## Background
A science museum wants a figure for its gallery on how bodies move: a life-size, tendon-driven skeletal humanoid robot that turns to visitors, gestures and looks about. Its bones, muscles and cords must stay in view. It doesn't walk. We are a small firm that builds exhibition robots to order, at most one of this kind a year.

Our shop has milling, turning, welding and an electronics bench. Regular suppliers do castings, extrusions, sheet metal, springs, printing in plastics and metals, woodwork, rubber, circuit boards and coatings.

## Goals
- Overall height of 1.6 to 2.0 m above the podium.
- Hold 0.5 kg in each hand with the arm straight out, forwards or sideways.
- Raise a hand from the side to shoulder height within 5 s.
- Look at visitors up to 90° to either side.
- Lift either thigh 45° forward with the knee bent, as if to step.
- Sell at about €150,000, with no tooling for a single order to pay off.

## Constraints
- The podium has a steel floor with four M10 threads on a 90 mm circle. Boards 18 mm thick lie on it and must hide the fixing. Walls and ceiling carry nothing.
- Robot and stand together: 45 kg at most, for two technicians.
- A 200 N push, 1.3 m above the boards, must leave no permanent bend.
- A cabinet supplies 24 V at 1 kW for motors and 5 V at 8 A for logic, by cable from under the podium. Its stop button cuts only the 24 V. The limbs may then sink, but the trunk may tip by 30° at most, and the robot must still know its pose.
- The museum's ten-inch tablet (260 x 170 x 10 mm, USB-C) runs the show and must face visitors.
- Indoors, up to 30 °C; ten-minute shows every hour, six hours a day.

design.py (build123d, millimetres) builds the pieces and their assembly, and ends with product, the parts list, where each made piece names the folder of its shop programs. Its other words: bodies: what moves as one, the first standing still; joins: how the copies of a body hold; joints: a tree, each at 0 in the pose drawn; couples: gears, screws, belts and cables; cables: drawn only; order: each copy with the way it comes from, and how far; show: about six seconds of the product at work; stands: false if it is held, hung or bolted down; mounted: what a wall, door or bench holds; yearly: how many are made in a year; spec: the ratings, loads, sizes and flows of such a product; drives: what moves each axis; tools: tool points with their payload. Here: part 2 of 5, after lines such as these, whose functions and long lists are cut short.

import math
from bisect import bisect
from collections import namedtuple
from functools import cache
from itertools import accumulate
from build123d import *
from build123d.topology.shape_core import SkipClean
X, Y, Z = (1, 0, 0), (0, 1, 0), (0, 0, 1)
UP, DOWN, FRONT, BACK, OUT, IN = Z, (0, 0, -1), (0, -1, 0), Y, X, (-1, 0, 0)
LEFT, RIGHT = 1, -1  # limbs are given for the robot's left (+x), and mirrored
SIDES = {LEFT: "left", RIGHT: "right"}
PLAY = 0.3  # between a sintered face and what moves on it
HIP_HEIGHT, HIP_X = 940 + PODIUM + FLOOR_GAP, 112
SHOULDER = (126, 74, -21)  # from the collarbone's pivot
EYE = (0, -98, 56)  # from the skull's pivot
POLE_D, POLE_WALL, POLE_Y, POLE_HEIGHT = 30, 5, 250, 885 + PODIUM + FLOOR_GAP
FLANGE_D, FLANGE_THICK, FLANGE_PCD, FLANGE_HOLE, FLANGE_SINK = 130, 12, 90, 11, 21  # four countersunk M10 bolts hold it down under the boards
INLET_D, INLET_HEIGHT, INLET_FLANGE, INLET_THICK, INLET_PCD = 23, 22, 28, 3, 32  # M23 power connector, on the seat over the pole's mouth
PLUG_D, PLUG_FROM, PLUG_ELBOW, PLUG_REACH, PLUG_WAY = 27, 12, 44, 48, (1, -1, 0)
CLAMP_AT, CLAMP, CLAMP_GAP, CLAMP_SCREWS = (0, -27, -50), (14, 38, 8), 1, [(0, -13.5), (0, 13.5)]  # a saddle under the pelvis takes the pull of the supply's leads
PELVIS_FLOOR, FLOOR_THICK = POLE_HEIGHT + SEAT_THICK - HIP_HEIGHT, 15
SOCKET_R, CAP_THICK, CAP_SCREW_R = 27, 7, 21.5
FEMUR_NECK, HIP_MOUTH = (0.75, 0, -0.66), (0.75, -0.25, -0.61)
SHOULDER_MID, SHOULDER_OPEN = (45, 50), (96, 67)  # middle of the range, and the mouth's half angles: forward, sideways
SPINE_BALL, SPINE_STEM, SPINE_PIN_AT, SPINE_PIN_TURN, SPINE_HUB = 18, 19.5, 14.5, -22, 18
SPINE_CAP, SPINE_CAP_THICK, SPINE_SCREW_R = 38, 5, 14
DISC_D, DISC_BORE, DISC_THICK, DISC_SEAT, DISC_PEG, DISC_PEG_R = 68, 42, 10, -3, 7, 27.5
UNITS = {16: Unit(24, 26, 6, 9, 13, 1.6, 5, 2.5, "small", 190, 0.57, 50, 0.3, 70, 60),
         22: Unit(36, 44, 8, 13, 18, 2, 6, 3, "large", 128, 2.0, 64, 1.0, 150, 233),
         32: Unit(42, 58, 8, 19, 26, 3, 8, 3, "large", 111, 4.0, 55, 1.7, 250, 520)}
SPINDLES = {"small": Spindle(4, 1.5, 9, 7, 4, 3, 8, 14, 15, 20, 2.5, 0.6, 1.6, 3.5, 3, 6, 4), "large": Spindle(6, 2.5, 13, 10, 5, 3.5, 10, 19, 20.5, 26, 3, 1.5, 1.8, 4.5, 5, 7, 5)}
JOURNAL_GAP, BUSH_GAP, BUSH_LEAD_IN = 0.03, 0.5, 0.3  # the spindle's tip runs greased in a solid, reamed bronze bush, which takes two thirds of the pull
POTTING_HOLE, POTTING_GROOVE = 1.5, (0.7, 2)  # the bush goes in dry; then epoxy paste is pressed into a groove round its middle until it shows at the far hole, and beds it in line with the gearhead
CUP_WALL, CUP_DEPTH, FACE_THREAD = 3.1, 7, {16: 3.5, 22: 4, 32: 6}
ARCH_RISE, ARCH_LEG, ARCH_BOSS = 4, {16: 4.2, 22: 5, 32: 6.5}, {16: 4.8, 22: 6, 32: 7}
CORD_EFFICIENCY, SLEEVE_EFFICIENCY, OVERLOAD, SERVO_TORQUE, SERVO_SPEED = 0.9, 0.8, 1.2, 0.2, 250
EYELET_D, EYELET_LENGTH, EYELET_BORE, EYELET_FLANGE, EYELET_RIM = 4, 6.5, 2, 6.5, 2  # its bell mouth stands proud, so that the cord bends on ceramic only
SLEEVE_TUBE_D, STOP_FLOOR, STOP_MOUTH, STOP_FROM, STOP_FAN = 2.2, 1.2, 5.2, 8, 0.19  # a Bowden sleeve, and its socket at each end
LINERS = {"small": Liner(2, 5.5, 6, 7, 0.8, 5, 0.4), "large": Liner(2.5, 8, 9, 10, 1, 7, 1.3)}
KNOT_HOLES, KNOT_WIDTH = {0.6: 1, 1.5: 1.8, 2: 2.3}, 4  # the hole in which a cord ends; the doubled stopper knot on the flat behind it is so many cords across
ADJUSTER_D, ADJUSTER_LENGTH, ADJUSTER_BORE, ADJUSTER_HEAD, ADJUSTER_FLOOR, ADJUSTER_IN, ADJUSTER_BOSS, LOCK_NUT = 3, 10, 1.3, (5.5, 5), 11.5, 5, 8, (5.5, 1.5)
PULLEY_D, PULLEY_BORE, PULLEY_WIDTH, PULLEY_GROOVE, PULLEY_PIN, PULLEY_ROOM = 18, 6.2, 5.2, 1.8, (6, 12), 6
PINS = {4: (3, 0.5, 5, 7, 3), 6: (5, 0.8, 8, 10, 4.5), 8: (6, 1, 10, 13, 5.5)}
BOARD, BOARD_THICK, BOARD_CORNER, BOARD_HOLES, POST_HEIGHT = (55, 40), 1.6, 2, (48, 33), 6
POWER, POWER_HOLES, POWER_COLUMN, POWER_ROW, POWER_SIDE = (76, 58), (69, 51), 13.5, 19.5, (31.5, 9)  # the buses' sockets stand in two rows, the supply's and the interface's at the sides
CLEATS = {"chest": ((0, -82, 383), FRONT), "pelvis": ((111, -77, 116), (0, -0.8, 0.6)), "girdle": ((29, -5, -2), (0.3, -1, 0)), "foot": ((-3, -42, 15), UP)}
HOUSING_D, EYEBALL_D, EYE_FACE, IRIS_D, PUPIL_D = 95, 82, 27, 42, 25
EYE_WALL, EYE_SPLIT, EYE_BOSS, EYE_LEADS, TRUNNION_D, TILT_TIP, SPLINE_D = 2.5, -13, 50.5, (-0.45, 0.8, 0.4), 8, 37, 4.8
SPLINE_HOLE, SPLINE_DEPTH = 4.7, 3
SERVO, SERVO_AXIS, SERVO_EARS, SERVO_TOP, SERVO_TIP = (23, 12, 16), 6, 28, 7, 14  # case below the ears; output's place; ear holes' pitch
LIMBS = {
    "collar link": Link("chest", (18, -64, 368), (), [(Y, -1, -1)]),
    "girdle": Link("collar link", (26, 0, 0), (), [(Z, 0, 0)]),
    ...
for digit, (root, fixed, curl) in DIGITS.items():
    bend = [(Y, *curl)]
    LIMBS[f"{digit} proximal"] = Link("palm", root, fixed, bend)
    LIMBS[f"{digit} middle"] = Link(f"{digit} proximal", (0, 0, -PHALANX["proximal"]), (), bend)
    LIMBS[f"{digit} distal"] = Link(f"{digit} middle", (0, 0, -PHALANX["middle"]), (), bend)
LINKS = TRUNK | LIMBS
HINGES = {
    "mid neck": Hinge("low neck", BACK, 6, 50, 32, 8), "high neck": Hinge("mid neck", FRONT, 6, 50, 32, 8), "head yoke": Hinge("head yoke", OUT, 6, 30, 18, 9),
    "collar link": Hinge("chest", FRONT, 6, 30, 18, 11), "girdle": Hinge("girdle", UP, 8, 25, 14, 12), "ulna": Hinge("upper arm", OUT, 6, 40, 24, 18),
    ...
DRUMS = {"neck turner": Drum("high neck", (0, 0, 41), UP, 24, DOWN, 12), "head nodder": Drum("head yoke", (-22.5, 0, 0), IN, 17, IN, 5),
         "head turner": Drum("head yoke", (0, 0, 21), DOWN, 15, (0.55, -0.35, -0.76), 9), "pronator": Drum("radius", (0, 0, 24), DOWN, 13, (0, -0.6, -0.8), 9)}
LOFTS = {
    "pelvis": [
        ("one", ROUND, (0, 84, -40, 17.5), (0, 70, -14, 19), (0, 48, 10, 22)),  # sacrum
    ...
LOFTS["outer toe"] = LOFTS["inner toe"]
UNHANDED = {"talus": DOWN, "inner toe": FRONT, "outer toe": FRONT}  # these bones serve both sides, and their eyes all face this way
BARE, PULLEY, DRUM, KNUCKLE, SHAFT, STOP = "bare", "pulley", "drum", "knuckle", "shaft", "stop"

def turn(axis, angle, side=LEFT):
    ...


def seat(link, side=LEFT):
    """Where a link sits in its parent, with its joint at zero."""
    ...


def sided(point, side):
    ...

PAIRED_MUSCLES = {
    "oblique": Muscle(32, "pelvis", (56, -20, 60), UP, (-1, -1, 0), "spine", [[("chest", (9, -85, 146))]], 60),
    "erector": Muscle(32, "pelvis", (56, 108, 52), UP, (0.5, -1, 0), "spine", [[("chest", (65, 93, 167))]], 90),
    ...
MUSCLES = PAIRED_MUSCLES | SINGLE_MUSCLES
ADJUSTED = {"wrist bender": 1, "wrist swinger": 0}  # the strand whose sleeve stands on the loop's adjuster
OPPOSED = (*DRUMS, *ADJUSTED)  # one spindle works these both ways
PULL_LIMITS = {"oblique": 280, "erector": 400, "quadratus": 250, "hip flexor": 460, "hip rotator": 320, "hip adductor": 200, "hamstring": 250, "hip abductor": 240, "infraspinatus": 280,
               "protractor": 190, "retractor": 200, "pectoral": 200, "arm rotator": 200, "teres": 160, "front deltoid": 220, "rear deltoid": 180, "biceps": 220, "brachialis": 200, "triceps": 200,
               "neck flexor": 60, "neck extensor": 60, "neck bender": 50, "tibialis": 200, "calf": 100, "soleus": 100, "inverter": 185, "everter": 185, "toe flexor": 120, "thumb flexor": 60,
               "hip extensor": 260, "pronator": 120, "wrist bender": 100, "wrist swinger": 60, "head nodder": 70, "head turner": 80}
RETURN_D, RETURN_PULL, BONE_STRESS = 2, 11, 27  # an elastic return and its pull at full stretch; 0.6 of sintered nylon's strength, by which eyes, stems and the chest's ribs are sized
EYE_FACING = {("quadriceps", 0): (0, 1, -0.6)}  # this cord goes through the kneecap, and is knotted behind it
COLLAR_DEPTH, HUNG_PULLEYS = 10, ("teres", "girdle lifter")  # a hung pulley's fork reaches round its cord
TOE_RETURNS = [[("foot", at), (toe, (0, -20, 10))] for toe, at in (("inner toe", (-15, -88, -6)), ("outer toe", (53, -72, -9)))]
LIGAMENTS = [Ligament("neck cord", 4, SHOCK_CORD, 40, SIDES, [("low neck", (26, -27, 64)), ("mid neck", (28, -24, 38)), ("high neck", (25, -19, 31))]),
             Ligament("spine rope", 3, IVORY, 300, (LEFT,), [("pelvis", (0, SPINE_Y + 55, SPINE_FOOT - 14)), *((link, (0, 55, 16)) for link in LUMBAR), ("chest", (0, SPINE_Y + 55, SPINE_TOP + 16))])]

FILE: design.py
# Where bone stands in line with a small part, it is brought to its hole by these moves, and then pressed or driven straight
EYELET_WAYS = {**dict.fromkeys(("neck flexor", "girdle lifter", "retractor"), [(0, 100, 100)]), "arm rotator": [(0, 20, 0), (0, 100, 100)], "neck extensor": [(0, 15, 0), (160, 0, 0)]}
LINED_FROM_MOTOR, LINER_WAYS = [("arm rotator", 0)], {("toe flexor", 0): [(60, 0, 0)], ("neck flexor", 0): [(0, -100, 100)]}  # by muscle and place in its strand; the other liners go in from the far side
PULLEY_WAYS, BOARD_WAYS = {"girdle lifter": [(-50, -100, -50)]}, {("oblique", "hip flexor"): [(0, -100, 50)]}
INSERT_WAYS = {"collar link": [(0, 0, 20), (0, -100, 0)], "hip flexor": [(0, 0, 30), (0, -130, 0)]}
PIVOT_WAYS = {"head yoke": [(50, 0, 100)], "atlas": [(0, -30, 0), (-100, 0, 0)]}
SCREW_WAYS = {**dict.fromkeys(("hip rotator", "side deltoid", "rear deltoid", "triceps", "inverter", "everter"), [(140, 0, 70)]), **dict.fromkeys(("girdle lifter", "arm rotator"), [(-200, 0, 100)]),
              **dict.fromkeys(("biceps", "neck bender"), [(0, 0, 3), (130, 0, 0)]), "retractor": [(130, 0, 130)], "tibialis": [(0, 0, 20), (130, 0, 0)], "neck extensor": [(0, 0, 30), (0, -130, 130)]}
# So that a straight driver reaches the face screws, these gearmotors are turned in their cups by so many degrees, and what still stands in line with these of their screws has a hole
CLOCKED = {"hip abductor": 20, "hip extensor": -5, "neck extensor": -30, "girdle lifter": 30, "retractor": -20, "arm rotator": 30, "teres": 15, "front deltoid": 20, "rear deltoid": -25, "triceps": -30,
           "tibialis": -31, "calf": -15, "soleus": -20, "inverter": 30, "everter": 25, "neck bender": -25}
KEY_HOLES = {**dict.fromkeys(("hip rotator", "hip extensor", "neck extensor", "girdle lifter", "arm rotator", "rear deltoid", "triceps", "neck bender"), (0,)),
             **dict.fromkeys(("biceps", "tibialis"), (1,)), **dict.fromkeys(("retractor", "side deltoid"), (0, 1))}
KEY_HOLE, KEY_REACH = {16: 2.6, 22: 2.8, 32: 3.8}, 200

# The ways of the sleeves and wires, link by link, with slack for the joints that they cross
CLAMPED = "clamped"  # here a lead passes the saddle
WAYS = {
    "left wrist bender sleeve 1": [("ulna", (12, 36, -166)), ("radius", (2, 35, 47))],
    "left wrist bender sleeve 2": [("ulna", (37, 41, -144), (16, 14, -161)), ("radius", (22, -26, 46))],
    "right wrist bender sleeve 1": [("ulna", (33, 42, -142), (18, 13, -161)), ("radius", (7, 34, 45))],
    "right wrist bender sleeve 2": [("ulna", (31, 0, -164)), ("radius", (23, -7, 47))],
    "left wrist swinger sleeve 1": [("ulna", (-38, 39, -142), (-33, 4, -166)), ("radius", (-32, 0, 34))],
    "left wrist swinger sleeve 2": [("ulna", (-29, 51, -142), (-3, 52, -168)), ("radius", (36, 10, 45)), ("carpal", (3, 25, 12))],
    "right wrist swinger sleeve 1": [("ulna", (-32, 46, -145), (-15, 8, -164)), ("radius", (-24, -5, 30))],
    "right wrist swinger sleeve 2": [("ulna", (16, 40, -170)), ("radius", (13, 28, 34))],
    "left thumb flexor sleeve 1": [("radius", (-21, 10, 59), (-20, -4, 26)), ("palm", (27, -51, 9), (23, -50, -10))],
    "right thumb flexor sleeve 1": [("radius", (-20, -13, 24)), ("palm", (25, -45, 12))],
    "left finger flexor sleeve 1": [("radius", (16, 11, 35)), ("carpal", (-20, 10, 6))],
    "left finger flexor sleeve 2": [("ulna", (22, 15, -178)), ("radius", (22, 20, 18)), ("carpal", (-20, 1, -7))],
    "left finger flexor sleeve 3": [("ulna", (22, 12, -178)), ("radius", (22, 17, 20)), ("carpal", (-21, 6, -8))],
    "left finger flexor sleeve 4": [("radius", (23, 12, 20)), ("carpal", (-23, 10, -8))],
    "right finger flexor sleeve 1": [("ulna", (37, 2, -143), (46, -5, -179)), ("radius", (-6, 37, 20)), ("carpal", (-21, -14, -8)), ("palm", (-29, -23, -26))],
    "right finger flexor sleeve 2": [("ulna", (45, -12, -179)), ("radius", (2, 37, 20)), ("carpal", (-25, -9, -6)), ("palm", (-26, -12, -26))],
    "right finger flexor sleeve 3": [("ulna", (38, -4, -142), (44, -16, -179)), ("radius", (10, 36, 20)), ("carpal", (-26, -4, -6)), ("palm", (-27, 5, -27))],
    "right finger flexor sleeve 4": [("ulna", (38, -2, -144), (40, -20, -179)), ("radius", (18, 31, 21)), ("carpal", (-28, 4, -8)), ("palm", (-27, 22, -27))],
    "left neck bender sleeve 1": [("skull", (52, -49, -64), (66, -13, -29), (44, 3, -33))],
    "right neck bender sleeve 1": [("skull", (51, -49, -64), (65, -13, -28), (42, 3, -33))],
    "left oblique lead": [("pelvis", (58, -16, -60), (63, -5, -60), (64, 3, -44), (59, 4, 39), (63, 3, 108))],
    "right oblique lead": [("pelvis", (60, -11, -61), (65, 3, -51), (59, 1, 20), (61, 4, 38), (62, 5, 50), (66, 4, 76))],
    "left hip flexor lead": [("pelvis", (123, 56, 93), (95, 66, 97), (63, 44, 110), (66, 29, 113))],
    "right hip flexor lead": [("pelvis", (123, 56, 91), (96, 64, 85), (65, 47, 83), (66, 30, 82))],
    "left hip adductor lead": [("pelvis", (49, 11, 84), (31, -56, 23), (45, -71, 6), (38, -100, 13))],
    "right hip adductor lead": [("pelvis", (44, 10, 82), (29, -13, 47), (24, -71, -12), (11, -93, -5), (11, -102, 22))],
    "left quadratus lead": [("chest", (65, 55, 129), (63, 60, 120), (60, 58, 104), (60, 47, 78)), ("pelvis", (70, 13, 124), (72, 3, 117), (71, -26, 93), (45, -45, 61), (57, -93, 45), (42, -103, 34))],
    "right quadratus lead": [("chest", (61, 50, 69)), ("pelvis", (65, -26, 86), (63, -56, 61), (64, -103, 46), (47, -103, 44))],
    "left hip rotator lead": [("pelvis", (125, 170, 45), (115, 173, 41), (96, 163, 34), (89, 158, 33), (79, 149, 33))],
    "right hip rotator lead": [("pelvis", (121, 175, 41), (109, 166, 31), (108, 143, 33))],
    "left hip extensor lead": [("pelvis", (90, 173, -13), (93, 157, 18), (86, 153, 40), (79, 149, 51))],
    "right hip extensor lead": [("pelvis", (92, 172, -14), (101, 160, 14), (106, 151, 48))],
    "left erector lead": [("pelvis", (57, 112, -66), (62, 125, -68), (65, 135, -52), (63, 132, 35), (72, 131, 114))],
    "right erector lead": [("pelvis", (58, 113, -69), (62, 127, -70), (66, 138, -52), (63, 132, 20), (68, 138, 68), (71, 135, 79), (74, 129, 86))],
    "left hip abductor lead": [("pelvis", (121, 94, 133), (113, 126, 138), (102, 133, 127))],
    "right hip abductor lead": [("pelvis", (122, 96, 131), (119, 120, 119), (110, 133, 106), (100, 132, 92))],
    "left retractor lead": [("chest", (58, 59, 171), (67, 47, 162), (103, 7, 143), (122, -29, 130), (126, -39, 127), (129, -54, 121), (119, -76, 106))],
    "right retractor lead": [("chest", (60, 58, 169), (81, 35, 161), (104, 3, 143), (117, -21, 135), (126, -38, 133), (130, -55, 133), (119, -76, 134))],
    "left arm rotator lead": [("chest", (84, 39, 167), (113, -3, 137), (124, -25, 126), (134, -47, 115), (128, -58, 105))],
    "right arm rotator lead": [("chest", (84, 38, 166), (108, 3, 142), (120, -18, 142), (133, -38, 144), (134, -53, 141), (126, -59, 136))],
    "left neck extensor lead": [("chest", (31, 12, 171), (36, -9, 168), (50, -42, 175), (57, -57, 176), (88, -98, 170), (112, -89, 152))],
    "right neck extensor lead": [("chest", (32, 11, 170), (40, -20, 170), (51, -42, 174), (55, -51, 174), (82, -97, 169), (103, -100, 171), (112, -86, 176))],
    "left teres lead": [("chest", (89, 6, 150), (101, -6, 144), (136, -36, 147), (132, -56, 147))],
    "right teres lead": [("chest", (91, 0, 148), (115, -20, 170), (135, -36, 180), (132, -56, 180))],
    "left girdle lifter lead": [("chest", (34, -20, 173), (63, -56, 173), (82, -93, 181), (101, -98, 184), (110, -85, 189))],
    "right girdle lifter lead": [("chest", (34, -22, 170), (48, -47, 171), (54, -60, 175), (60, -70, 179), (84, -96, 195), (99, -99, 205), (112, -87, 218))],
    "left pectoral lead": [("chest", (91, -22, 167), (117, -25, 169), (136, -40, 180), (131, -57, 188))],
    "right pectoral lead": [("chest", (90, -22, 167), (107, -22, 167), (131, -35, 194), (136, -50, 209), (127, -58, 219))],
    "left neck flexor lead": [("chest", (38, -64, 184), (48, -64, 183), (82, -95, 221), (101, -98, 224), (111, -85, 231))],
    "right neck flexor lead": [("chest", (38, -67, 181), (51, -76, 182), (64, -80, 212), (71, -85, 228), (84, -95, 243), (99, -99, 253), (111, -87, 263))],
    "left protractor lead": [("chest", (73, -53, 168), (95, -39, 178), (108, -33, 192), (120, -33, 202), (132, -42, 214), (130, -58, 229))],
    "right protractor lead": [("chest", (71, -53, 168), (82, -41, 173), (89, -37, 209), (118, -31, 234), (134, -42, 247), (130, -58, 262))],
    "left front deltoid lead": [("upper arm", (6, -26, -46)), ("girdle", (105, 67, -38), (104, 127, -34), (96, 154, -15), (80, 180, 0), (67, 202, -1), (54, 207, -10))],
    "right front deltoid lead": [("upper arm", (9, -24, -48), (15, -9, -29), (18, 2, -19)), ("girdle", (138, 93, -32), (114, 130, -24), (107, 174, -23), (59, 211, -42))],
    "left rear deltoid lead": [("upper arm", (7, 26, -49), (-2, 25, -18)), ("girdle", (128, 98, -38), (109, 122, -23), (104, 175, -12), (81, 204, -13))],
    "right rear deltoid lead": [("upper arm", (9, 26, -50), (13, 26, -33)), ("girdle", (134, 100, -46), (104, 123, -31), (109, 168, -26), (102, 191, -29), (78, 205, -43))],
    "left biceps lead": [("girdle", (64, 141, -14), (79, 162, -12), (85, 186, -23), (67, 209, -40), (47, 210, -58))],
    "right biceps lead": [("girdle", (63, 141, -14), (78, 165, -10), (87, 180, -25), (85, 188, -50), (71, 202, -70), (49, 210, -90))],
    "left side deltoid lead": [("upper arm", (26, 1, -49), (22, 4, -34)), ("girdle", (140, 94, -24), (126, 113, -19), (114, 131, -21), (106, 179, -56), (73, 203, -62))],
    "right side deltoid lead": [("upper arm", (27, 1, -49), (22, 12, -19)), ("girdle", (113, 126, -35), (109, 151, -36), (112, 177, -50), (70, 204, -89))],
    "left brachialis lead": [("upper arm", (-27, -14, -225), (-43, -8, -219), (-46, -13, -166), (-36, 4, -104), (-26, 18, -72), (-28, 22, -49), (-30, 26, -34), (-34, 31, -21)), ("girdle", (98, 127, -73), (74, 152, -103), (72, 166, -112), (70, 193, -118), (44, 212, -111))],
    "right brachialis lead": [("upper arm", (-21, -11, -228), (-35, 13, -224), (-36, 5, -186), (-41, 16, -163), (-39, 29, -149), (-27, 41, -131), (-4, 41, -98), (10, 64, -75)), ("girdle", (84, 138, -112), (78, 156, -111), (69, 187, -112), (41, 213, -131))],
    "left infraspinatus lead": [("girdle", (86, 178, -1), (78, 193, -21), (87, 188, -67), (72, 204, -94), (60, 203, -105))],
    "right infraspinatus lead": [("girdle", (89, 177, -4), (82, 195, -18), (77, 198, -38), (71, 199, -58), (68, 200, -69), (58, 207, -133))],
    "left triceps lead": [("upper arm", (-18, 25, -223), (7, 55, -229), (17, 48, -233))],
    "right triceps lead": [("upper arm", (-17, 23, -225), (5, 45, -237), (21, 47, -238), (42, 31, -235))],
    "left wrist swinger lead": [("ulna", (-24, 35, -26)), ("upper arm", (-19, 13, -308), (-13, 21, -297), (0, 32, -268), (1, 37, -252), (19, 48, -220))],
    "right wrist swinger lead": [("ulna", (-23, 30, -27), (-21, 5, -21), (-13, -12, -20), (-3, -21, -18)), ("upper arm", (20, -19, -257), (55, 15, -234), (50, 24, -217))],
    "left pronator lead": [("ulna", (-6, 40, -27), (-20, 50, -28), (-28, 67, -47), (-15, 78, -65))],
    "right pronator lead": [("ulna", (2, 44, -25), (10, 71, -26), (22, 79, -65))],
    "left thumb flexor lead": [("ulna", (-22, 17, -28), (-20, 33, -21), (-23, 75, -34), (-13, 77, -45))],
    "right thumb flexor lead": [("ulna", (-20, 19, -26), (5, 60, -25), (16, 74, -34), (22, 75, -44))],
    "left wrist bender lead": [("ulna", (27, 41, -26), (39, 54, -26), (53, 60, -42), (63, 48, -65))],
    "right wrist bender lead": [("ulna", (29, 33, -25), (55, 20, -27), (65, 11, -63))],
    "left finger flexor lead": [("ulna", (26, 15, -27), (43, 25, -17), (63, 35, -27), (63, 41, -44))],
    "right finger flexor lead": [("ulna", (28, 8, -25), (53, -9, -28), (64, 3, -43))],
    "left quadriceps lead": [("thigh", (8, -25, 248), (39, -16, 230), (48, -10, 210), (49, 4, 193))],
    "right quadriceps lead": [("thigh", (8, -30, 249), (23, -34, 241), (30, -34, 227), (33, -34, 222), (39, -33, 211), (43, -27, 196))],
    "left hamstring lead": [("thigh", (-1, 24, 62), (16, 17, 70), (21, 13, 142), (48, 3, 174), (54, 5, 204))],
    "right hamstring lead": [("thigh", (-1, 25, 62), (15, 19, 69), (17, 15, 98), (17, 13, 112), (23, 5, 142), (44, -17, 176), (47, -24, 204))],
    "left calf lead": [("shin", (-34, 45, -209), (-44, 17, -213), (-58, -13, -226), (-51, -34, -242))],
    "right calf lead": [("shin", (-32, 43, -210), (-36, 19, -209), (-53, -11, -198), (-52, -34, -209))],
    "left inverter lead": [("shin", (-28, -11, -80), (-24, -29, -89), (-21, -31, -191), (-29, -46, -213), (-27, -49, -242))],
    "right inverter lead": [("shin", (-29, -12, -78), (-25, -31, -86), (-33, -35, -185), (-30, -49, -209))],
    "left soleus lead": [("shin", (-17, 25, -211), (-26, 12, -240), (-46, -2, -257), (-55, -16, -269), (-48, -33, -286))],
    "right soleus lead": [("shin", (-18, 24, -213), (-36, 6, -236), (-55, -8, -249), (-58, -24, -256), (-46, -33, -259))],
    "left tibialis lead": [("shin", (9, -29, -77), (29, -27, -88), (23, -35, -164), (42, -48, -227), (45, -37, -244))],
    "right tibialis lead": [("shin", (9, -26, -77), (27, -18, -91), (29, -40, -185), (44, -37, -209))],
    "left everter lead": [("shin", (38, 1, -77), (57, 3, -88), (53, -4, -164), (62, -14, -225), (57, -13, -243))],
    "right everter lead": [("shin", (36, 0, -79), (53, 0, -86), (51, -6, -146), (55, -14, -210))],
    "left toe flexor lead": [("foot", (30, 29, -27), (41, -3, -7)), ("shin", (35, -8, -373), (40, -5, -324), (47, -26, -298))],
    "right toe flexor lead": [("foot", (26, 27, -33), (36, 24, -23), (35, -2, -10)), ("shin", (31, -12, -409), (30, -14, -389), (33, -11, -321), (47, -24, -291), (48, -30, -272), (43, -29, -262))],
    "left neck bender lead": [("skull", (6, -66, -90), (8, -49, -80), (23, -57, -38), (31, -45, -19), (32, -27, -8), (29, -10, 0), (15, 19, 17), (12, 44, 24), (12, 66, 37), (9, 68, 53))],
    "right neck bender lead": [("skull", (5, -62, -89), (11, -45, -73), (26, -50, -39), (38, -39, -19), (44, -25, -5), (49, 9, 21), (55, 60, 37), (45, 69, 52))],
    "left neck turner lead": [("atlas", (4, 46, -86), (10, 32, -78), (5, 33, -46), (-1, 30, 28)), ("skull", (-2, 34, 4), (0, 61, 40), (3, 71, 65), (6, 67, 77))],
    "left head nodder lead": [("atlas", (-15, 43, -93), (-8, 31, -73), (-15, 37, -36)), ("skull", (-29, 35, 4), (-43, 30, 99), (-21, 40, 141))],
    "left head turner lead": [("skull", (28, 20, 71), (30, 22, 79), (40, 34, 128), (21, 33, 142))],
    "left hip adductor bus": [("pelvis", (4, -108, 55), (14, -108, 46))],
    "left oblique bus": [("pelvis", (53, -114, 48), (75, -99, 64), (70, -72, 77), (43, -29, 91))],
    "left erector bus": [("pelvis", (56, 27, 85), (53, 40, 85), (72, 63, 86), (79, 79, 83), (78, 96, 74), (76, 104, 70), (68, 136, 57), (70, 148, 76))],
    "left hip rotator bus": [("pelvis", (94, 144, 86), (102, 166, 46))],
    "right hip adductor bus": [("pelvis", (25, -114, 27))],
    "right oblique bus": [("pelvis", (72, -113, 45), (79, -88, 66), (37, -18, 100))],
    "right erector bus": [("pelvis", (52, 32, 113), (58, 60, 118), (76, 85, 127), (86, 102, 138), (91, 135, 149), (81, 148, 130))],
    "right hip rotator bus": [("pelvis", (93, 143, 112), (87, 154, 89), (82, 163, 63), (79, 161, 39))],
    "left retractor bus": [("pelvis", (-11, -114, 115), (-7, -99, 137), (-3, -45, 94), (16, -42, 88)), ("chest", (48, -64, 50), (104, -109, 104), (122, -98, 124))],
    "left neck extensor bus": [("chest", (130, -69, 134), (133, -77, 144), (130, -86, 163), (120, -84, 173))],
    "left girdle lifter bus": [("chest", (130, -69, 178), (133, -77, 188), (130, -86, 207), (120, -84, 217))],
    "left neck flexor bus": [("chest", (130, -69, 222), (133, -77, 232), (130, -86, 251), (120, -84, 261))],
    "left neck bender bus": [("chest", (143, -71, 275), (141, -56, 297), (118, -30, 302), (88, -22, 302), (62, -14, 318), (26, 2, 354)), ("low neck", (26, 39, 23)), ("skull", (28, 30, -22), (26, 46, 4), (28, 87, 30))],
    "left head nodder bus": [("skull", (29, 83, 87), (-3, 67, 125))],
    "right retractor bus": [("pelvis", (26, -114, 115), (21, -100, 136), (10, -61, 123), (2, -39, 96), (26, -34, 88)), ("chest", (56, -67, 49), (77, -93, 70), (108, -108, 84), (122, -97, 98))],
    "right neck extensor bus": [("chest", (131, -71, 109), (133, -83, 124), (124, -86, 144))],
    "right girdle lifter bus": [("chest", (131, -71, 153), (133, -83, 168), (124, -86, 188))],
    "right neck flexor bus": [("chest", (131, -71, 197), (133, -83, 212), (124, -86, 232))],
    "right neck bender bus": [("chest", (143, -67, 244), (150, -50, 263), (86, 9, 306), (53, 37, 344)), ("low neck", (27, 40, 34)), ("head yoke", (24, 27, 9)), ("skull", (16, 51, 7), (10, 88, 32))],
    "left brachialis bus": [("pelvis", (3, -114, 115), (8, -99, 135), (10, -66, 117), (11, -53, 90), (18, -35, 80), (28, -20, 95)), ("chest", (43, -23, 60), (80, -22, 112), (99, 2, 143), (95, 71, 210)), ("girdle", (63, 207, -160), (50, 223, -146))],
    "left biceps bus": [("girdle", (57, 219, -129), (50, 224, -100))],
    "left front deltoid bus": [("girdle", (64, 212, -88), (64, 221, -77), (55, 220, -50))],
    "left triceps bus": [("girdle", (89, 218, -33), (110, 192, -17), (120, 129, -23)), ("upper arm", (19, 20, -61), (44, 33, -167), (55, 42, -220))],
    "left wrist bender bus": [("upper arm", (60, 34, -225), (62, 21, -249), (42, -8, -275)), ("ulna", (54, -11, -34), (74, -4, -53), (74, 7, -67))],
    "left pronator bus": [("ulna", (75, 20, -57), (75, 56, -79), (41, 95, -76))],
    "right brachialis bus": [("pelvis", (39, -114, 115), (34, -99, 135), (27, -66, 117), (21, -54, 90), (22, -35, 80), (28, -18, 95)), ("chest", (49, -22, 70), (80, -20, 112), (98, 31, 173), (93, 74, 206)), ("girdle", (50, 190, -154), (53, 226, -138))],
    "right biceps bus": [("girdle", (56, 212, -109), (57, 221, -99), (52, 224, -79), (47, 218, -68))],
    "right front deltoid bus": [("girdle", (64, 213, -62), (62, 223, -48), (55, 220, -23))],
    "right triceps bus": [("girdle", (87, 213, -15), (115, 182, -12), (114, 120, -23)), ("upper arm", (15, 35, -40), (19, 39, -70), (27, 38, -149), (38, 53, -216), (31, 50, -230))],
    "right wrist bender bus": [("upper arm", (58, 41, -229), (57, -9, -287)), ("ulna", (81, 24, -49))],
    "right pronator bus": [("ulna", (77, 45, -63), (70, 57, -80), (41, 72, -71), (37, 75, -69), (22, 89, -64), (3, 90, -68))],
    "left quadriceps bus": [("pelvis", (-4, -114, 38), (33, -86, -8), (55, -70, -41), (67, -55, -99), (64, -35, -148)), ("thigh", (-83, 17, 250), (-52, -5, 210), (-12, -37, 202), (42, -55, 206), (58, -41, 197))],
    "left tibialis bus": [("thigh", (60, -23, 198), (38, -14, 143), (29, -13, 71), (38, -19, 32)), ("shin", (40, -22, -42), (36, -18, -131), (68, -35, -187))],
    "left toe flexor bus": [("shin", (65, -25, -227), (57, -36, -255))],
    "left soleus bus": [("shin", (61, -23, -256), (57, -32, -240), (38, -40, -237), (10, -51, -254), (-36, -64, -261))],
    "left calf bus": [("shin", (-33, -55, -258), (-44, -57, -238), (-47, -46, -223))],
    "right quadriceps bus": [("pelvis", (24, -113, 48), (26, -101, 17), (51, -75, -25), (64, -57, -83), (73, -33, -162)), ("thigh", (-72, 14, 258), (-49, 3, 225), (-31, 4, 214), (68, 36, 207), (76, 17, 193))],
    "right tibialis bus": [("thigh", (70, -4, 195), (36, -7, 135), (29, -9, 71), (40, -16, 17)), ("shin", (50, -24, -136), (66, -43, -229))],
    "right toe flexor bus": [("shin", (63, -23, -250), (62, -34, -269), (52, -35, -284))],
    "right soleus bus": [("shin", (62, -27, -296), (52, -36, -310), (19, -32, -311), (10, -34, -311), (-25, -56, -312), (-44, -53, -297))],
    "right calf bus": [("shin", (-32, -54, -284), (-42, -58, -265), (-47, -47, -249))],
    "left eye pan lead": [("skull", (3, -89, -32), (14, -79, -34), (37, -50, 0), (36, -11, 41), (36, -2, 49), (37, 29, 83), (42, 40, 125), (29, 40, 131))],
    "left eye tilt lead": [("eyeball", (11, 2, 17), (-2, 11, 21), (-9, 18, 20), (-15, 29, 17), (-17, 40, 16), (-15, 53, 17), (-15, 59, 17)), ("skull", (-3, -36, 91), (-1, -30, 94), (1, -15, 97), (7, -4, 100), (19, 9, 106), (27, 16, 111), (33, 21, 117), (36, 31, 129), (29, 39, 129))],
    "left eye roll lead": [("eyeball", (-1, 36, -4), (-4, 37, 2), (-21, 31, 17), (-13, 58, 21)), ("skull", (9, -15, 97), (38, 19, 120), (33, 39, 129))],
    "left camera lead": [("eyeball", (-17, 33, 15), (-15, 47, 3), (5, 43, -30)), ("skull", (23, -44, 23), (26, -24, 2)), ("head yoke", (26, -6, -3)), ("high neck", (25, 23, 34)), ("low neck", (19, 35, 82), (22, 45, 30), (20, 12, -12)), ("chest", (16, 26, 318), (9, -30, 254), (4, -15, 131), (4, -11, 70)), ("pelvis", (20, -13, 117), (42, -38, 104), (53, -104, 109))],
    "left ear lead": [("skull", (48, 29, 42), (45, 23, -5), (31, 22, -38)), ("mid neck", (33, 24, 28)), ("low neck", (29, 38, 46)), ("chest", (39, 46, 397), (27, 22, 376), (15, 0, 320), (11, -22, 268), (11, -25, 205), (11, -14, 133), (11, -7, 53)), ("pelvis", (23, -13, 103), (31, -36, 102), (31, -77, 116), (28, -107, 105))],
    "right ear lead": [("skull", (45, 30, 40)), ("high neck", (34, 20, 45)), ("low neck", (31, 28, 80), (30, 35, 58), (29, 30, 15), (27, 17, -10)), ("chest", (14, 27, 315), (9, -5, 278), (2, -19, 208), (2, -11, 136), (0, -8, 73)), ("pelvis", (-15, -8, 111), (-23, -17, 103), (-39, -94, 118), (-40, -109, 103))],
    "left tablet lead": [("chest", (-39, -110, 384), (-65, -90, 378), (-44, -104, 280), (-35, -98, 221), (-13, -31, 119), (5, -3, 51)), ("pelvis", (34, -15, 99), (48, -39, 101), (49, -72, 121), (46, -103, 117), (48, -113, 83))],
    "left interface lead": [("pelvis", (24, -107, 75), (15, -107, 84))],
    "left motor supply": [("pelvis", (56, 193, -16), (60, 172, -70), (58, 135, -123), (51, 103, -169), (43, 85, -211), (30, 50, -246), (14, 18, -242), (8, -5, -200), (20, -20, -130), (31, -24, -76), (24, -24, -56), CLAMPED,
                           (-24, -29, -42), (-34, -41, -12), (-51, -52, 17), (-90, -74, 62))],
    "right logic supply": [("pelvis", (-42, 196, -8), (-20, 184, -24), (30, 180, -30), (48, 168, -52), (54, 146, -88), (76, 122, -107), (129, 112, -115), (175, 75, -123), (145, 41, -139), (101, 29, -138), (42, -25, -88),
                            (24, -32, -57), CLAMPED, (-19, -35, -42), (-20, -44, -14), (-13, -64, -2), (-8, -90, 6), (-13, -114, 51))],
}


# ---------------------------------------------------------------- Places

@cache
def frame(link, side=LEFT):
    """A link's place in the pose drawn."""
    side = side if link in LIMBS else LEFT
    parent, pivot = LINKS[link].parent, Pos(LINKS[link].pivot)
    place = (frame(parent, side) if parent else Location()) * seat(link, side) * pivot
    for axis, *angles in LINKS[link].pose:
        place *= turn(axis, angles[side == RIGHT], side)
    return place * pivot.inverse()


def moved(place, point):
    return (place * Pos(point)).position


def turned(place, way):
    return moved(place, way) - place.position


def world(link, point, side=LEFT):
    return moved(frame(link, side), sided(point, side))


def local(link, point, side=LEFT):
    return sided(moved(frame(link, side).inverse(), point), side)


def spot(at, axis, out=None, side=LEFT):
    """A place with its z along axis and its x toward out."""
    z = sided(axis, side).normalized()
    x = sided(out or (Y if abs(z.X) > 0.9 else X), side)
    x = x if z.cross(x).length > 1e-3 else z.cross(Vector(1, 2, 3))
    return Plane(sided(at, side), x_dir=x - z * x.dot(z), z_dir=z).location


def motor_spot(muscle, side=LEFT):
    return spot(muscle.at, muscle.axis, muscle.out, side)


def board_spot(board, side=LEFT):
    return spot(board.at, board.face, board.along, side)


def spindle_of(size):
    return SPINDLES[UNITS[size].spindle]


def arch_of(size):
    """A cage's arch: its outer face from the axis, and the eyelet's height."""
    spindle = spindle_of(size)
    return size / 2 + ARCH_RISE, (spindle.hub + spindle.end) / 2


def mouth_of(size):
    """In a cage: where the cord leaves the eyelet."""
    face, height = arch_of(size)
    return Vector(face + EYELET_RIM + spindle_of(size).cord / 2 + 0.7, 0, height)


def eyelet(muscle, side=LEFT):
    return moved(frame(muscle.link, side) * motor_spot(muscle, side), mouth_of(muscle.size))


def sleeve_fan(muscle):
    """In a cage: the ways in which a muscle's sleeves leave, each in line with the eyelet. On the skull they leave backward."""
    spread = {1: [(0, 0)], 2: [(0, -1), (0, 1)], 4: [(0, -1), (0, 1), (2, -1), (2, 1)]}[len(muscle.strands)]
    return tuple((STOP_FAN * x, STOP_FAN * y, -1 if muscle.link == "skull" else 1) for x, y in spread if STOP in muscle.strands[0][0])


def cage_stop(size, way):
    return spot(mouth_of(size) + Vector(way).normalized() * STOP_FROM, way)


def sides_of(name):
    return (LEFT, RIGHT) if name in PAIRED_MUSCLES else (LEFT,)


def winding_r(name):
    s = spindle_of(MUSCLES[name].size)
    return (s.barrel + s.cord) / 2


def pull_of(name):
    """Newtons in a muscle's strands together at its rating, after the friction of eyelet, eyes and sleeves."""
    efficiency = CORD_EFFICIENCY * (SLEEVE_EFFICIENCY if sleeve_fan(MUSCLES[name]) else 1)
    return PULL_LIMITS.get(name) or 1000 * efficiency * UNITS[MUSCLES[name].size].torque / winding_r(name)


def strand_pull(name):
    return pull_of(name) / (1 if name in OPPOSED else len(MUSCLES[name].strands))


PULLEYS = {name: (link, k) for name, muscle in MUSCLES.items() for k, (link, point, *kind) in enumerate(muscle.strands[0]) if PULLEY in kind}
PULLEY_R = PULLEY_D / 2 - PULLEY_GROOVE + 0.9  # to the middle of its cord

def pulley_spot(name, side=LEFT):
    """The seat of a pulley's pin; the pulley lies in the plane of its cord, inside the bend, and its fork opens toward x."""
    link, k = PULLEYS[name]
    a, b, c = [local(link, p) for p in [eyelet(MUSCLES[name])] + [world(l, q) for l, q, *_ in MUSCLES[name].strands[0]]][k:k + 3]
    axis = (a - b).cross(c - b).normalized()
    axis *= -1 if (axis.Y > 0) != (name == "teres") else 1
    centre = b + ((a - b).normalized() + (c - b).normalized()).normalized() * PULLEY_R
    return spot(centre - axis * PULLEY_ROOM / 2, tuple(axis), tuple(centre - b if name in HUNG_PULLEYS else b - centre), side)


Eye = namedtuple("Eye", "link at way pull cord kind")
RUNNING, END, HITCH = "running", "end", "hitch"


@cache
def strand_eye(name, number, k):
    """An eye faces along its cord, as that runs on the left and on the right. A loaded end eye faces across its stalk as far as the cord lets it."""
    muscle, way = MUSCLES[name], Vector()
    strand, pull = muscle.strands[number], strand_pull(name)
    (link, point), last = strand[k], k == len(strand) - 1
    for side in sides_of(name):
        line = [local(link, p, side) for p in [eyelet(muscle, side)] + [world(l, q, side) for l, q, *_ in strand]][k:k + 3]
        way += sum(((b - a).normalized() for a, b in zip(line, line[1:])), Vector())
    along = (Vector(point) - root_of(link, point)[0]).normalized()
    way -= along * way.dot(along) * 0.7 * (last and pull > 100)
    way = Vector(EYE_FACING.get((name, k), way))
    return Eye(link, point, -way if (name, k) in LINED_FROM_MOTOR else way, pull, spindle_of(muscle.size).cord, END if last else RUNNING)


def end_eyes(cord):
    """The two eyes between which an elastic return is knotted."""
    return [Eye(link, at, Vector(at) - local(link, world(*other)), RETURN_PULL, RETURN_D, END) for (link, at), other in (cord, cord[::-1])]


def eye_spot(eye, side=LEFT):
    return spot(eye.at, UNHANDED.get(eye.link, eye.way), tuple(Vector(eye.at) - root_of(eye.link, eye.at)[0]), side)


def eye_size(eye):
    """A plain ring's inner radius and half its thickness."""
    bore, half = (1.5, 2.3) if eye.pull < 150 else (2.2, 4) if eye.pull < 330 else (2.2, 5)
    return max(bore, eye.cord / 2 + 0.1), half


def liner_of(eye):
    return "large" if eye.pull > 150 else "small"


def cleat_spots(link, sides):
    at, way = CLEATS.get(link, (None, None))
    return [spot(at, way, None, side) for side in sides if at and (at[0] or side == LEFT)]


def drum_entry(name):
    """Under a drum's groove: where the cord's ends turn toward their adjuster."""
    return Vector(DRUMS[name].at) + Vector(FRONT) * (DRUMS[name].r - 2.5)


def adjuster_spot(name, side=LEFT):
    """The link that has a loop's adjuster, and the place of that screw's tip."""
    if name in DRUMS:
        link, *_, way, reach = DRUMS[name]
        return link, spot(drum_entry(name), way, None, side) * Pos(0, 0, reach)
    link, point, _, way = MUSCLES[name].strands[ADJUSTED[name]][0]
    return link, spot(point, way, None, side)


def hinge_spot(link, on, side=LEFT):
    """The middle of a link's hinge, in the link itself or in its parent, with z toward the pin's head."""
    return (Location() if on == link else seat(link, side)) * spot((0, 0, 0), HINGES[link].head, None, side)


def hinge_width(hinge):
    return hinge.length + PINS[hinge.d][2]


def shoulder_spot(side=LEFT):
    """In the girdle: the arm's mid-range lies along -z, and the socket grips along x."""
    return Pos(sided(SHOULDER, side)) * turn(X, -SHOULDER_MID[0]) * turn(Y, -SHOULDER_MID[1], side)


def bolt_circle(r, angles):
    return [(r * math.cos(math.radians(a)), r * math.sin(math.radians(a))) for a in angles]


def board_corners(holes=BOARD_HOLES, side=LEFT):
    """Two screws, then two pegs."""
    return [(x * holes[0] / 2, side * y * holes[1] / 2) for x, y in ((1, 1), (-1, -1), (1, -1), (-1, 1))]


CAP_SCREWS, SPINE_SCREWS, DISC_PEGS = bolt_circle(CAP_SCREW_R, (90, 210, 330)), bolt_circle(SPINE_SCREW_R, (45, 135, 225, 315)), bolt_circle(DISC_PEG_R, (0, 180))
FLANGE_BOLTS, INLET_SCREWS = (bolt_circle(pcd / 2, (45, 135, 225, 315)) for pcd in (FLANGE_PCD, INLET_PCD))
SUPPLY_PLUG, SADDLE = spot((0, POLE_Y, PELVIS_FLOOR), UP, PLUG_WAY), spot(CLAMP_AT, DOWN)
SPINE_PIN = Rot(0, 0, SPINE_PIN_TURN) * spot((0, 0, SPINE_PIN_AT), BACK, UP)
POWER_SOCKETS = {(bus, side): (side * column * POWER_COLUMN, row * POWER_ROW) for bus, (column, row) in enumerate(((1.5, -1), (0.5, 1), (1.5, 1), (0.5, -1))) for side in SIDES}

PAN_OUTPUT = spot((0, 0, SPLINE_DEPTH - EYE_BOSS), UP, FRONT)  # the tips of the eye's three servos
TILT_OUTPUT, ROLL_OUTPUT = spot((TILT_TIP, 0, 0), OUT, FRONT), spot((0, 0, 0), FRONT, UP)
PAN_SERVO, TILT_SERVO, ROLL_SERVO = (place * Pos(0, 0, -SERVO_TIP) for place in (Pos(EYE) * PAN_OUTPUT, TILT_OUTPUT, ROLL_OUTPUT))
EYE_PIVOT = spot((0.5 - EYEBALL_D / 2, 0, 0), IN)


def arm_stud(side):
    return Plane((0, 0, 0), x_dir=(0, -side, 0), z_dir=DOWN).location


def leg_stud(side):
    neck = sided(FEMUR_NECK, side)
    return Plane((0, 0, 0), x_dir=Vector(BACK).cross(neck), z_dir=neck).location


def hip_socket(side=LEFT):
    return spot((HIP_X, 0, 0), HIP_MOUTH, UP, side) * Rot(0, 0, 90)


# ---------------------------------------------------------------- Shapes that the bones share

HALF_OVAL = [(1, 0), (1, 0.86), (0, 1.52), (-1, 0.86), (-1, 0)]  # half a circle, as the poles of a Bezier curve


def rod(d, start, end, x=0, y=0):
    return Solid.make_cylinder(d / 2, end - start, Plane((x, y, start)))


def block(x0, x1, y0, y1, z0, z1):
    return Solid.make_box(x1 - x0, y1 - y0, z1 - z0, Plane((x0, y0, z0)))


def turning(*points):
    """The solid of revolution about z of the outline (radius, z). A third number rounds that corner."""
    outline = Face(Wire.make_polygon([(r, 0, z) for r, z, *_ in points]))
    for r, z, radius in (point for point in points if len(point) == 3):
        outline = outline.fillet_2d(radius, outline.vertices().sort_by_distance((r, 0, z))[:1])
    return Solid.revolve(outline, 360, Axis.Z)


def both_ways(points):
    """An outline (radius, z), and then its mirror image about z = 0."""
    return [*points, *((r, -z) for r, z in points[::-1])]


@cache
def barrel(r, start, end, edge):
    """A cylinder along z; a small edge is chamfered, a large one rounded."""
    plain = Rot(0, 0, 55) * rod(2 * r, start, end)
    rims = plain.edges().filter_by(GeomType.CIRCLE)
    return plain.fillet(edge, rims) if edge >= 4 else plain.chamfer(0.65 * edge, None, rims)


def slopes_of(rows):
    """The steps between rows, and how fast each of their numbers changes on a smooth curve through them."""
    steps = [math.dist(a[:3], b[:3]) for a, b in zip(rows, rows[1:])]
    rates = [[(v - u) / h for u, v in zip(a, b)] for a, b, h in zip(rows, rows[1:], steps)]
    return steps, [rates[0], *([(p * k + q * h) / (h + k) for p, q in zip(a, b)] for a, b, h, k in zip(rates, rates[1:], steps, steps[1:])), rates[-1]]


def centre_line(rows, count=12):
    """Rows (x, y, z, a, b) at short steps, on a smooth curve through the given ones."""
    rows = [(*row, row[3])[:5] for row in rows]
    steps, slopes = slopes_of(rows)
    return [[(1 + 2 * t) * (1 - t) ** 2 * a + t * (1 - t) ** 2 * h * p + t * t * (3 - 2 * t) * b + t * t * (t - 1) * h * q for a, b, p, q in zip(rows[k], rows[k + 1], slopes[k], slopes[k + 1])]
            for k, h in enumerate(steps) for t in (i / count for i in range(count))] + [list(rows[-1])]


def divided(rings, share):
    """The two parts of a Bezier net, before and after that share of its length."""
    before, after = [], []
    while rings:
        before, after = [*before, rings[0]], [rings[-1], *after]
        rings = [[u + (v - u) * share for u, v in zip(a, b)] for a, b in zip(rings, rings[1:])]
    return before, after


def bone_loft(across, rows):
    """A smooth limb through the rows, with oval sections and domed ends, in Bezier skins, which never ripple."""
    line, count = centre_line(rows, 24), min(2 * len(rows) + 2, 18)
    run = [0, *accumulate(math.dist(a[:3], b[:3]) for a, b in zip(line, line[1:]))]
    wanted = net = [line[min(bisect(run, run[-1] * k / count), len(line) - 1)] for k in range(count + 1)]
    for _ in range(3):  # the net is drawn out until the skin follows the rows
        shares = [[math.comb(count, j) * (k / count) ** j * (1 - k / count) ** (count - j) for j in range(count + 1)] for k in range(count + 1)]
        net = [[v + w - sum(share * row[i] for share, row in zip(shares[k], net)) for i, (v, w) in enumerate(zip(net[k], wanted[k]))] for k in range(count + 1)]
    points, u, rings = [Vector(*row[:3]) for row in wanted], Vector(across), []
    for k, (x, y, z, a, b) in enumerate(net):
        way = (points[min(k + 1, count)] - points[max(k - 1, 0)]).normalized()
        u = (u - way * u.dot(way)).normalized()
        for full in {0: (0.15, 0.75), count: (0.75, 0.15)}.get(k, (1,)):
            beyond = {0: -0.35, count: 0.35}.get(k, 0) * min(a, b) * (1 if full < 0.5 else 0.9)
            rings.append((*(Vector(x, y, z) + way * beyond), *(u * a * full), *(way.cross(u) * b * full)))
    dome = 1.8 / len(rings)
    start, rest = divided(rings, dome)
    nets = [[[tuple(ring[i] + (ring[i + 3] * (0.8 * p - 0.6 * q) + ring[i + 6] * (0.6 * p + 0.8 * q)) * half for i in range(3)) for ring in part] for p, q in HALF_OVAL]
            for part in (start, *divided(rest, 1 - dome / (1 - dome))) for half in (1, -1)]
    ends = [Face(Wire([Edge.make_bezier(*(row[k] for row in net)) for net in halves])) for k, halves in ((0, nets[:2]), (-1, nets[-2:]))]
    return Solid(Shell([*map(Face.make_bezier_surface, nets), *ends]))


def corners(line, within=0.8):
    """The rows of a line that straight tapers need, to follow it so closely."""
    a, b = line[0][:4], line[-1][:4]
    spans = [(k, row, math.dist(a[:3], row[:3]), math.dist(b[:3], row[:3])) for k, row in enumerate(line)]
    straight = [(k, row, [u + (v - u) * near / (near + far) for u, v in zip(a, b)]) for k, row, near, far in spans if min(near, far) > 0.9 * row[3]]
    off, k = max(((math.dist(row[:3], on[:3]) + 2 * abs(row[3] - on[3]), k) for k, row, on in straight), default=(0, 0))
    return [a, b] if off < within else corners(line[:k + 1], within)[:-1] + corners(line[k:], within)


def bone_rod(rows):
    """A round limb through the rows: tapers, joined by bends, between blunt ends."""
    line = corners(centre_line(rows))
    points, r = [Vector(row[:3]) for row in line], line[0][3]
    place, ends = Plane(points[0], z_dir=points[1] - points[0]).location, [(0, 0.55), (0.45, 0.55), (0.85, 0.3), (1, 0)]
    outline, faces = [(r * u, 0, -r * v) for u, v in ends], []
    for corner, after, (*_, r) in zip(points[1:], [*points[2:], None], line[1:]):
        reach = (corner - place.position).length
        way = turned(place.inverse(), after - corner) if after else Vector(Z)
        angle = way.get_angle(Vector(Z))
        slant = math.tan(math.radians(angle) / 2)
        bend = min(2 * r, min(0.9 * reach, 0.6 * way.length) / slant) if slant else 0
        outline += [(r * u, 0, reach + r * v) for u, v in ends[::-1]] if after is None else [(r, 0, reach - bend * slant)]
        faces += [place * Face.revolve(Edge.make_line(a, b), 360, Axis.Z) for a, b in zip(outline, outline[1:])]
        place, outline = place * Pos(0, 0, outline[-1][2]), [(r, 0, 0)]
        if angle > 0.01:
            centre, pivot = Vector(way.X, way.Y).normalized() * bend, Vector(-way.Y, way.X)
            faces.append(place * Face.revolve(Edge.make_circle(r), angle, Axis(centre, pivot)))
            place *= Pos(centre) * Location((0, 0, 0), tuple(pivot), angle) * Pos(-centre)
    return Solid(Shell(faces))


def loft_rows(bone):
    for how, across, *rows in LOFTS[bone]:
        rows = [row if len(row) > 3 else (*row, across) for row in rows]
        other = [(-row[0], *row[1:]) for row in rows]
        for each in {"one": [rows], "pair": [rows, other], "span": [other[:0:-1] + rows]}[how]:
            yield across, each


def lofts(bone):
    return [bone_loft(across, rows) if isinstance(across, tuple) else bone_rod(rows) for across, rows in loft_rows(bone)]


@cache
def marrow(bone):
    """Points along the middle of a bone's limbs, short of their ends."""
    return [(row[:3], min(row[3:])) for across, rows in loft_rows(bone) for row in centre_line(rows)[3:-3]]


def root_of(bone, point):
    at = tuple(point)
    root, thick = min(marrow(bone), key=lambda each: math.dist(each[0], at))
    return Vector(root), thick


def needed_r(pull, arm):
    """The radius of a round stem that bears this pull on this arm."""
    return (4 * pull * arm / (math.pi * BONE_STRESS)) ** (1 / 3)


def stalk(bone, point, r, pull=0, arm=0):
    """The tapered stem from the nearest limb to a fitting, if that isn't on the limb already. The pull acts an arm's length beyond it."""
    root, thick = root_of(bone, point)
    length = (point - root).length
    if length < 0.7 * thick:
        return []
    foot = max(min(0.9 * thick, 1.7 * r), 1.1 * r, 1.1 * needed_r(pull, length + arm))
    return [Plane(root, z_dir=point - root).location * turning((0, -0.6 * foot), (0.5 * foot, -0.6 * foot), (0.87 * foot, -0.32 * foot), (foot, 0), (r, length), (0, length))]


@cache
def sleeve_socket(depth=STOP_MOUTH):
    """The cord's hole, and the socket on whose floor a sleeve stands."""
    r = (SLEEVE_TUBE_D + PLAY) / 2
    return [(0.7, STOP_FLOOR), (r, STOP_FLOOR), (r, depth - 0.4), (r + 0.3, depth), (r + 0.3, depth + 6), (0, depth + 6)]


def sleeve_stop():
    """A boss for a sleeve's end, and its hole, which flares where the cord leaves."""
    return barrel(3.1, -1.6, STOP_MOUTH - 0.1, 0.8), turning((0, -4), (2.3, -4), (2.3, -1.8), (0.7, 0.2), *sleeve_socket())


@cache
def cup_and_arch(size, fan):
    """The cup that takes a gearhead, with the arch that has the bush for the spindle's tip and the cord's eyelet. Round the barrel there is room for two layers of cord; at the flanges the legs come close, and keep it on."""
    unit, spindle, (face, height) = UNITS[size], spindle_of(size), arch_of(size)
    top, roof, seat_r, pilot_r, bush_r = spindle.tip + 1.4, spindle.rim + BUSH_GAP, size / 2 + PLAY / 2, (unit.pilot + PLAY) / 2, (spindle.bush + PLAY) / 2
    r, window, chamber, lip = size / 2 + CUP_WALL, spindle.flange / 2 + PLAY, face - EYELET_LENGTH, spindle.journal / 2 + 0.5
    with BuildPart() as part:
        with BuildSketch(Plane.XZ) as arch:
            Polygon((-face, 0.5), (face, 0.5), (face, top), (-face, top), align=None)
            fillet(arch.vertices().group_by(Axis.Y)[-1], 7)
            Polygon((-window, 0), (window, 0), (window, roof), (-window, roof), align=None, mode=Mode.SUBTRACT)
        extrude(amount=ARCH_LEG[size], both=True)
        add(Rot(0, 0, 50) * turning((0, -CUP_DEPTH), (r - 0.8, -CUP_DEPTH), (r, 0.8 - CUP_DEPTH), (r, unit.plate), (0, unit.plate)))
        add(Rot(0, 0, 70) * rod(2 * ARCH_BOSS[size], roof, spindle.tip + 2))
        if fan:
            stops = [moved(cage_stop(size, way), (0, 0, z)) for way in fan for z in (-1, STOP_MOUTH - 0.4)]
            lug = block(face - (6 if fan[0][2] > 0 else 3), max(p.X for p in stops) + 2.8, *(k * (max(p.Y for p in stops) + 2.8) for k in (-1, 1)), min(p.Z for p in stops), max(p.Z for p in stops))
            add(lug.fillet(2, lug.edges().filter_by(Axis.Z)))
            add([cage_stop(size, way) * turning((0, -3), (0.7, -3), *sleeve_socket()) for way in fan], mode=Mode.SUBTRACT)
        add(Rot(0, 0, 40) * turning((0, -CUP_DEPTH - 1), (seat_r + 0.5, -CUP_DEPTH - 1), (seat_r + 0.5, -CUP_DEPTH), (seat_r, 0.8 - CUP_DEPTH), (seat_r, 0), (pilot_r, 0), (pilot_r, unit.plate + 0.2),
                                    (bush_r + 0.4, unit.plate + 0.2), (bush_r + 0.4, spindle.hub), (chamber, spindle.hub), (chamber, spindle.end), (bush_r + 0.4, spindle.end), (bush_r + 0.4, roof), (bush_r, roof + 0.4),
                                    (bush_r, roof + spindle.bush_length), (lip, roof + spindle.bush_length), (lip, spindle.tip + 3), (0, spindle.tip + 3)), mode=Mode.SUBTRACT)
        with Locations((0, 0, roof + spindle.bush_length / 2)):
            Cylinder(bush_r + POTTING_GROOVE[0], POTTING_GROOVE[1], mode=Mode.SUBTRACT)
            Cylinder(POTTING_HOLE / 2, size, rotation=(90, 0, 0), mode=Mode.SUBTRACT)
        add(spot((0, 0, height), X, (0, 1, 1)) * rod(EYELET_D + 0.2, 0, face + 1), mode=Mode.SUBTRACT)
    return part.part.solid()


@cache
def cage(size, clock, fan):
    """The cup and its arch, with the holes for the gearhead's screws where a key reaches them."""
    unit = UNITS[size]
    with BuildPart() as part:
        add(cup_and_arch(size, fan), clean=False)
        with Locations(*[(x, y, unit.plate) for x, y in face_screws(size, clock)]):
            Cylinder(unit.screw / 2 + 0.15, 2 * unit.plate + 1, mode=Mode.SUBTRACT)
    return part.part.solid()


def face_screws(size, clock=0):
    return bolt_circle(UNITS[size].pcd / 2, (clock - 90, clock + 90))


def eyelet_room(size):
    """What an eyelet and its way in need of the bone round its cage."""
    face, height = arch_of(size)
    return spot((0, 0, height), X, (0, 1, 1)) * turning((0, size / 2 - 1), (2.6, size / 2 - 1), (EYELET_FLANGE / 2 + 0.4, face - 0.4), (EYELET_FLANGE / 2 + 0.4, face + 9.5), (0, face + 9.5))


@cache
def cage_room(size, deep):
    """What a muscle needs of its bone: room for the cage, the key, and the gearmotor on its way in."""
    unit, spindle = UNITS[size], spindle_of(size)
    back, r = -(unit.gear + unit.can + unit.encoder + spindle.tip + deep + 1), size / 2 + 1
    return Rot(0, 0, 25) * turning((0, back), (r, back), (r, spindle.tip + 4), (0, spindle.tip + 4))


@cache
def tray(holes, side):
    """Four posts on a cross, under a board: two take screws, two end in pegs."""
    posts = board_corners(holes, side)
    with BuildPart() as part:
        with BuildSketch(Plane.XY.offset(-POST_HEIGHT - 1.5)):
            for x, y in posts[::2]:
                SlotCenterToCenter(2 * math.hypot(x, y), 5, rotation=math.degrees(math.atan2(y, x)))
            Circle(6)
        extrude(amount=3.5)
        with Locations(*[(x, y, -POST_HEIGHT / 2 - 0.75) for x, y in posts]):
            Cylinder(2.9, POST_HEIGHT + 1.5)
        with Locations(*[(x, y, 1) for x, y in posts[2:]]):
            Cylinder(0.95, 2)
        with Locations(*posts[:2]):
            Hole(0.9, POST_HEIGHT)
    return part.part.solid()


def eye_ring(eye, side, stem_r=None):
    """A ring for a cord, its stalk, and its room. An end eye has a rounded mouth, a hole of the cord's size and a flat for the knot; a running eye is bored for its liner; a ligament is hitched round a countersunk ring."""
    (bore, half), place = eye_size(eye), eye_spot(eye, side)
    r, mouth = bore + half + 1.6, bore + 0.6 * half
    inside, room = both_ways([(mouth, -half), (bore, -0.25 * half)]), both_ways([(0, half + 5), (bore + half, half + 5), (mouth + 0.3, half - 0.3), (bore + 0.3, 0.2 * half)])
    stem = stalk(eye.link, moved(place, (-bore, 0, 0)), stem_r or 0.93 * half, eye.pull, bore)
    if eye.kind == END:
        hole = KNOT_HOLES[eye.cord] / 2
        inside = [(hole, -half, mouth - hole), (hole, half)]
    if eye.kind == RUNNING:
        liner = LINERS[liner_of(eye)]
        bore, half, clear = liner.d / 2 + 0.1, liner.length / 2 - liner.rim, liner.flange / 2 + PLAY
        inside, room = both_ways([(bore, -half)]), [(0, half + liner.length + 1), (clear, half + liner.length + 1), *both_ways([(clear, half - 0.3), (bore + 0.3, half - 0.6)]), (clear + 1, -half - 5), (0, -half - 5)]
        stem = stalk(eye.link, moved(place, (-bore - (0 if stem_r else 0.35 * half), 0, 0)), stem_r or 0.93 * half, 1.4 * eye.pull, bore)  # a cord that turns a right angle
    ring = [*both_ways([(r - 1.4, half), (r, half - 1.6)]), *inside]
    return place * Rot(0, 0, 20) * turning(*ring), stem, place * Rot(0, 0, 20) * turning(*room)


def clevis():
    """The fork of a pulley; then the pulley's room in it and its pin's hole."""
    (d, length), r = PULLEY_PIN, PULLEY_D / 2
    low = -PINS[d][2] - 0.5
    return [barrel(6.8, low, length + 0.5, 1), block(-r - 8, 0, -5.2, 5.2, low + 0.4, length - 0.5)], [rod(PULLEY_D + 1.6, 0.02, PULLEY_ROOM), block(0, 3 * r, -r - 3, r + 3, 0.04, PULLEY_ROOM - 0.02), pin_room(d, length)]


def eyes_of(bone):
    """Each eye of a bone: its cord's name and its place in the strand, the eye, and the sides that have it."""
    for name, muscle in MUSCLES.items():
        for number, strand in enumerate(muscle.strands):
            yield from (((name, k), strand_eye(name, number, k), sides_of(name)) for k, (link, point, *bare) in enumerate(strand) if link == bone and not bare)
    for cord in LIGAMENTS:
        way = local(bone, world(*cord.eyes[-1])) - local(bone, world(*cord.eyes[0]))
        yield from (((cord.name, k), Eye(link, point, way, cord.pull, cord.d, HITCH), cord.sides) for k, (link, point) in enumerate(cord.eyes) if link == bone)
    for cord in TOE_RETURNS:
        yield from ((("toe return", k), eye, SIDES) for k, eye in enumerate(end_eyes(cord)) if eye.link == bone)


def adjuster_seat(depth):
    """From an adjuster's tip: a boss that reaches so far back, and the seat of the insert, with the room for nut and head."""
    top, clear = Pos(0, 0, ADJUSTER_IN), ADJUSTER_BOSS / 2 + 0.2
    return top * barrel(ADJUSTER_BOSS / 2, -ADJUSTER_IN - depth, 1, 0.8), top * turning(*insert_seat(ADJUSTER_D, False), (clear, 0), (clear, 18), (0, 18))
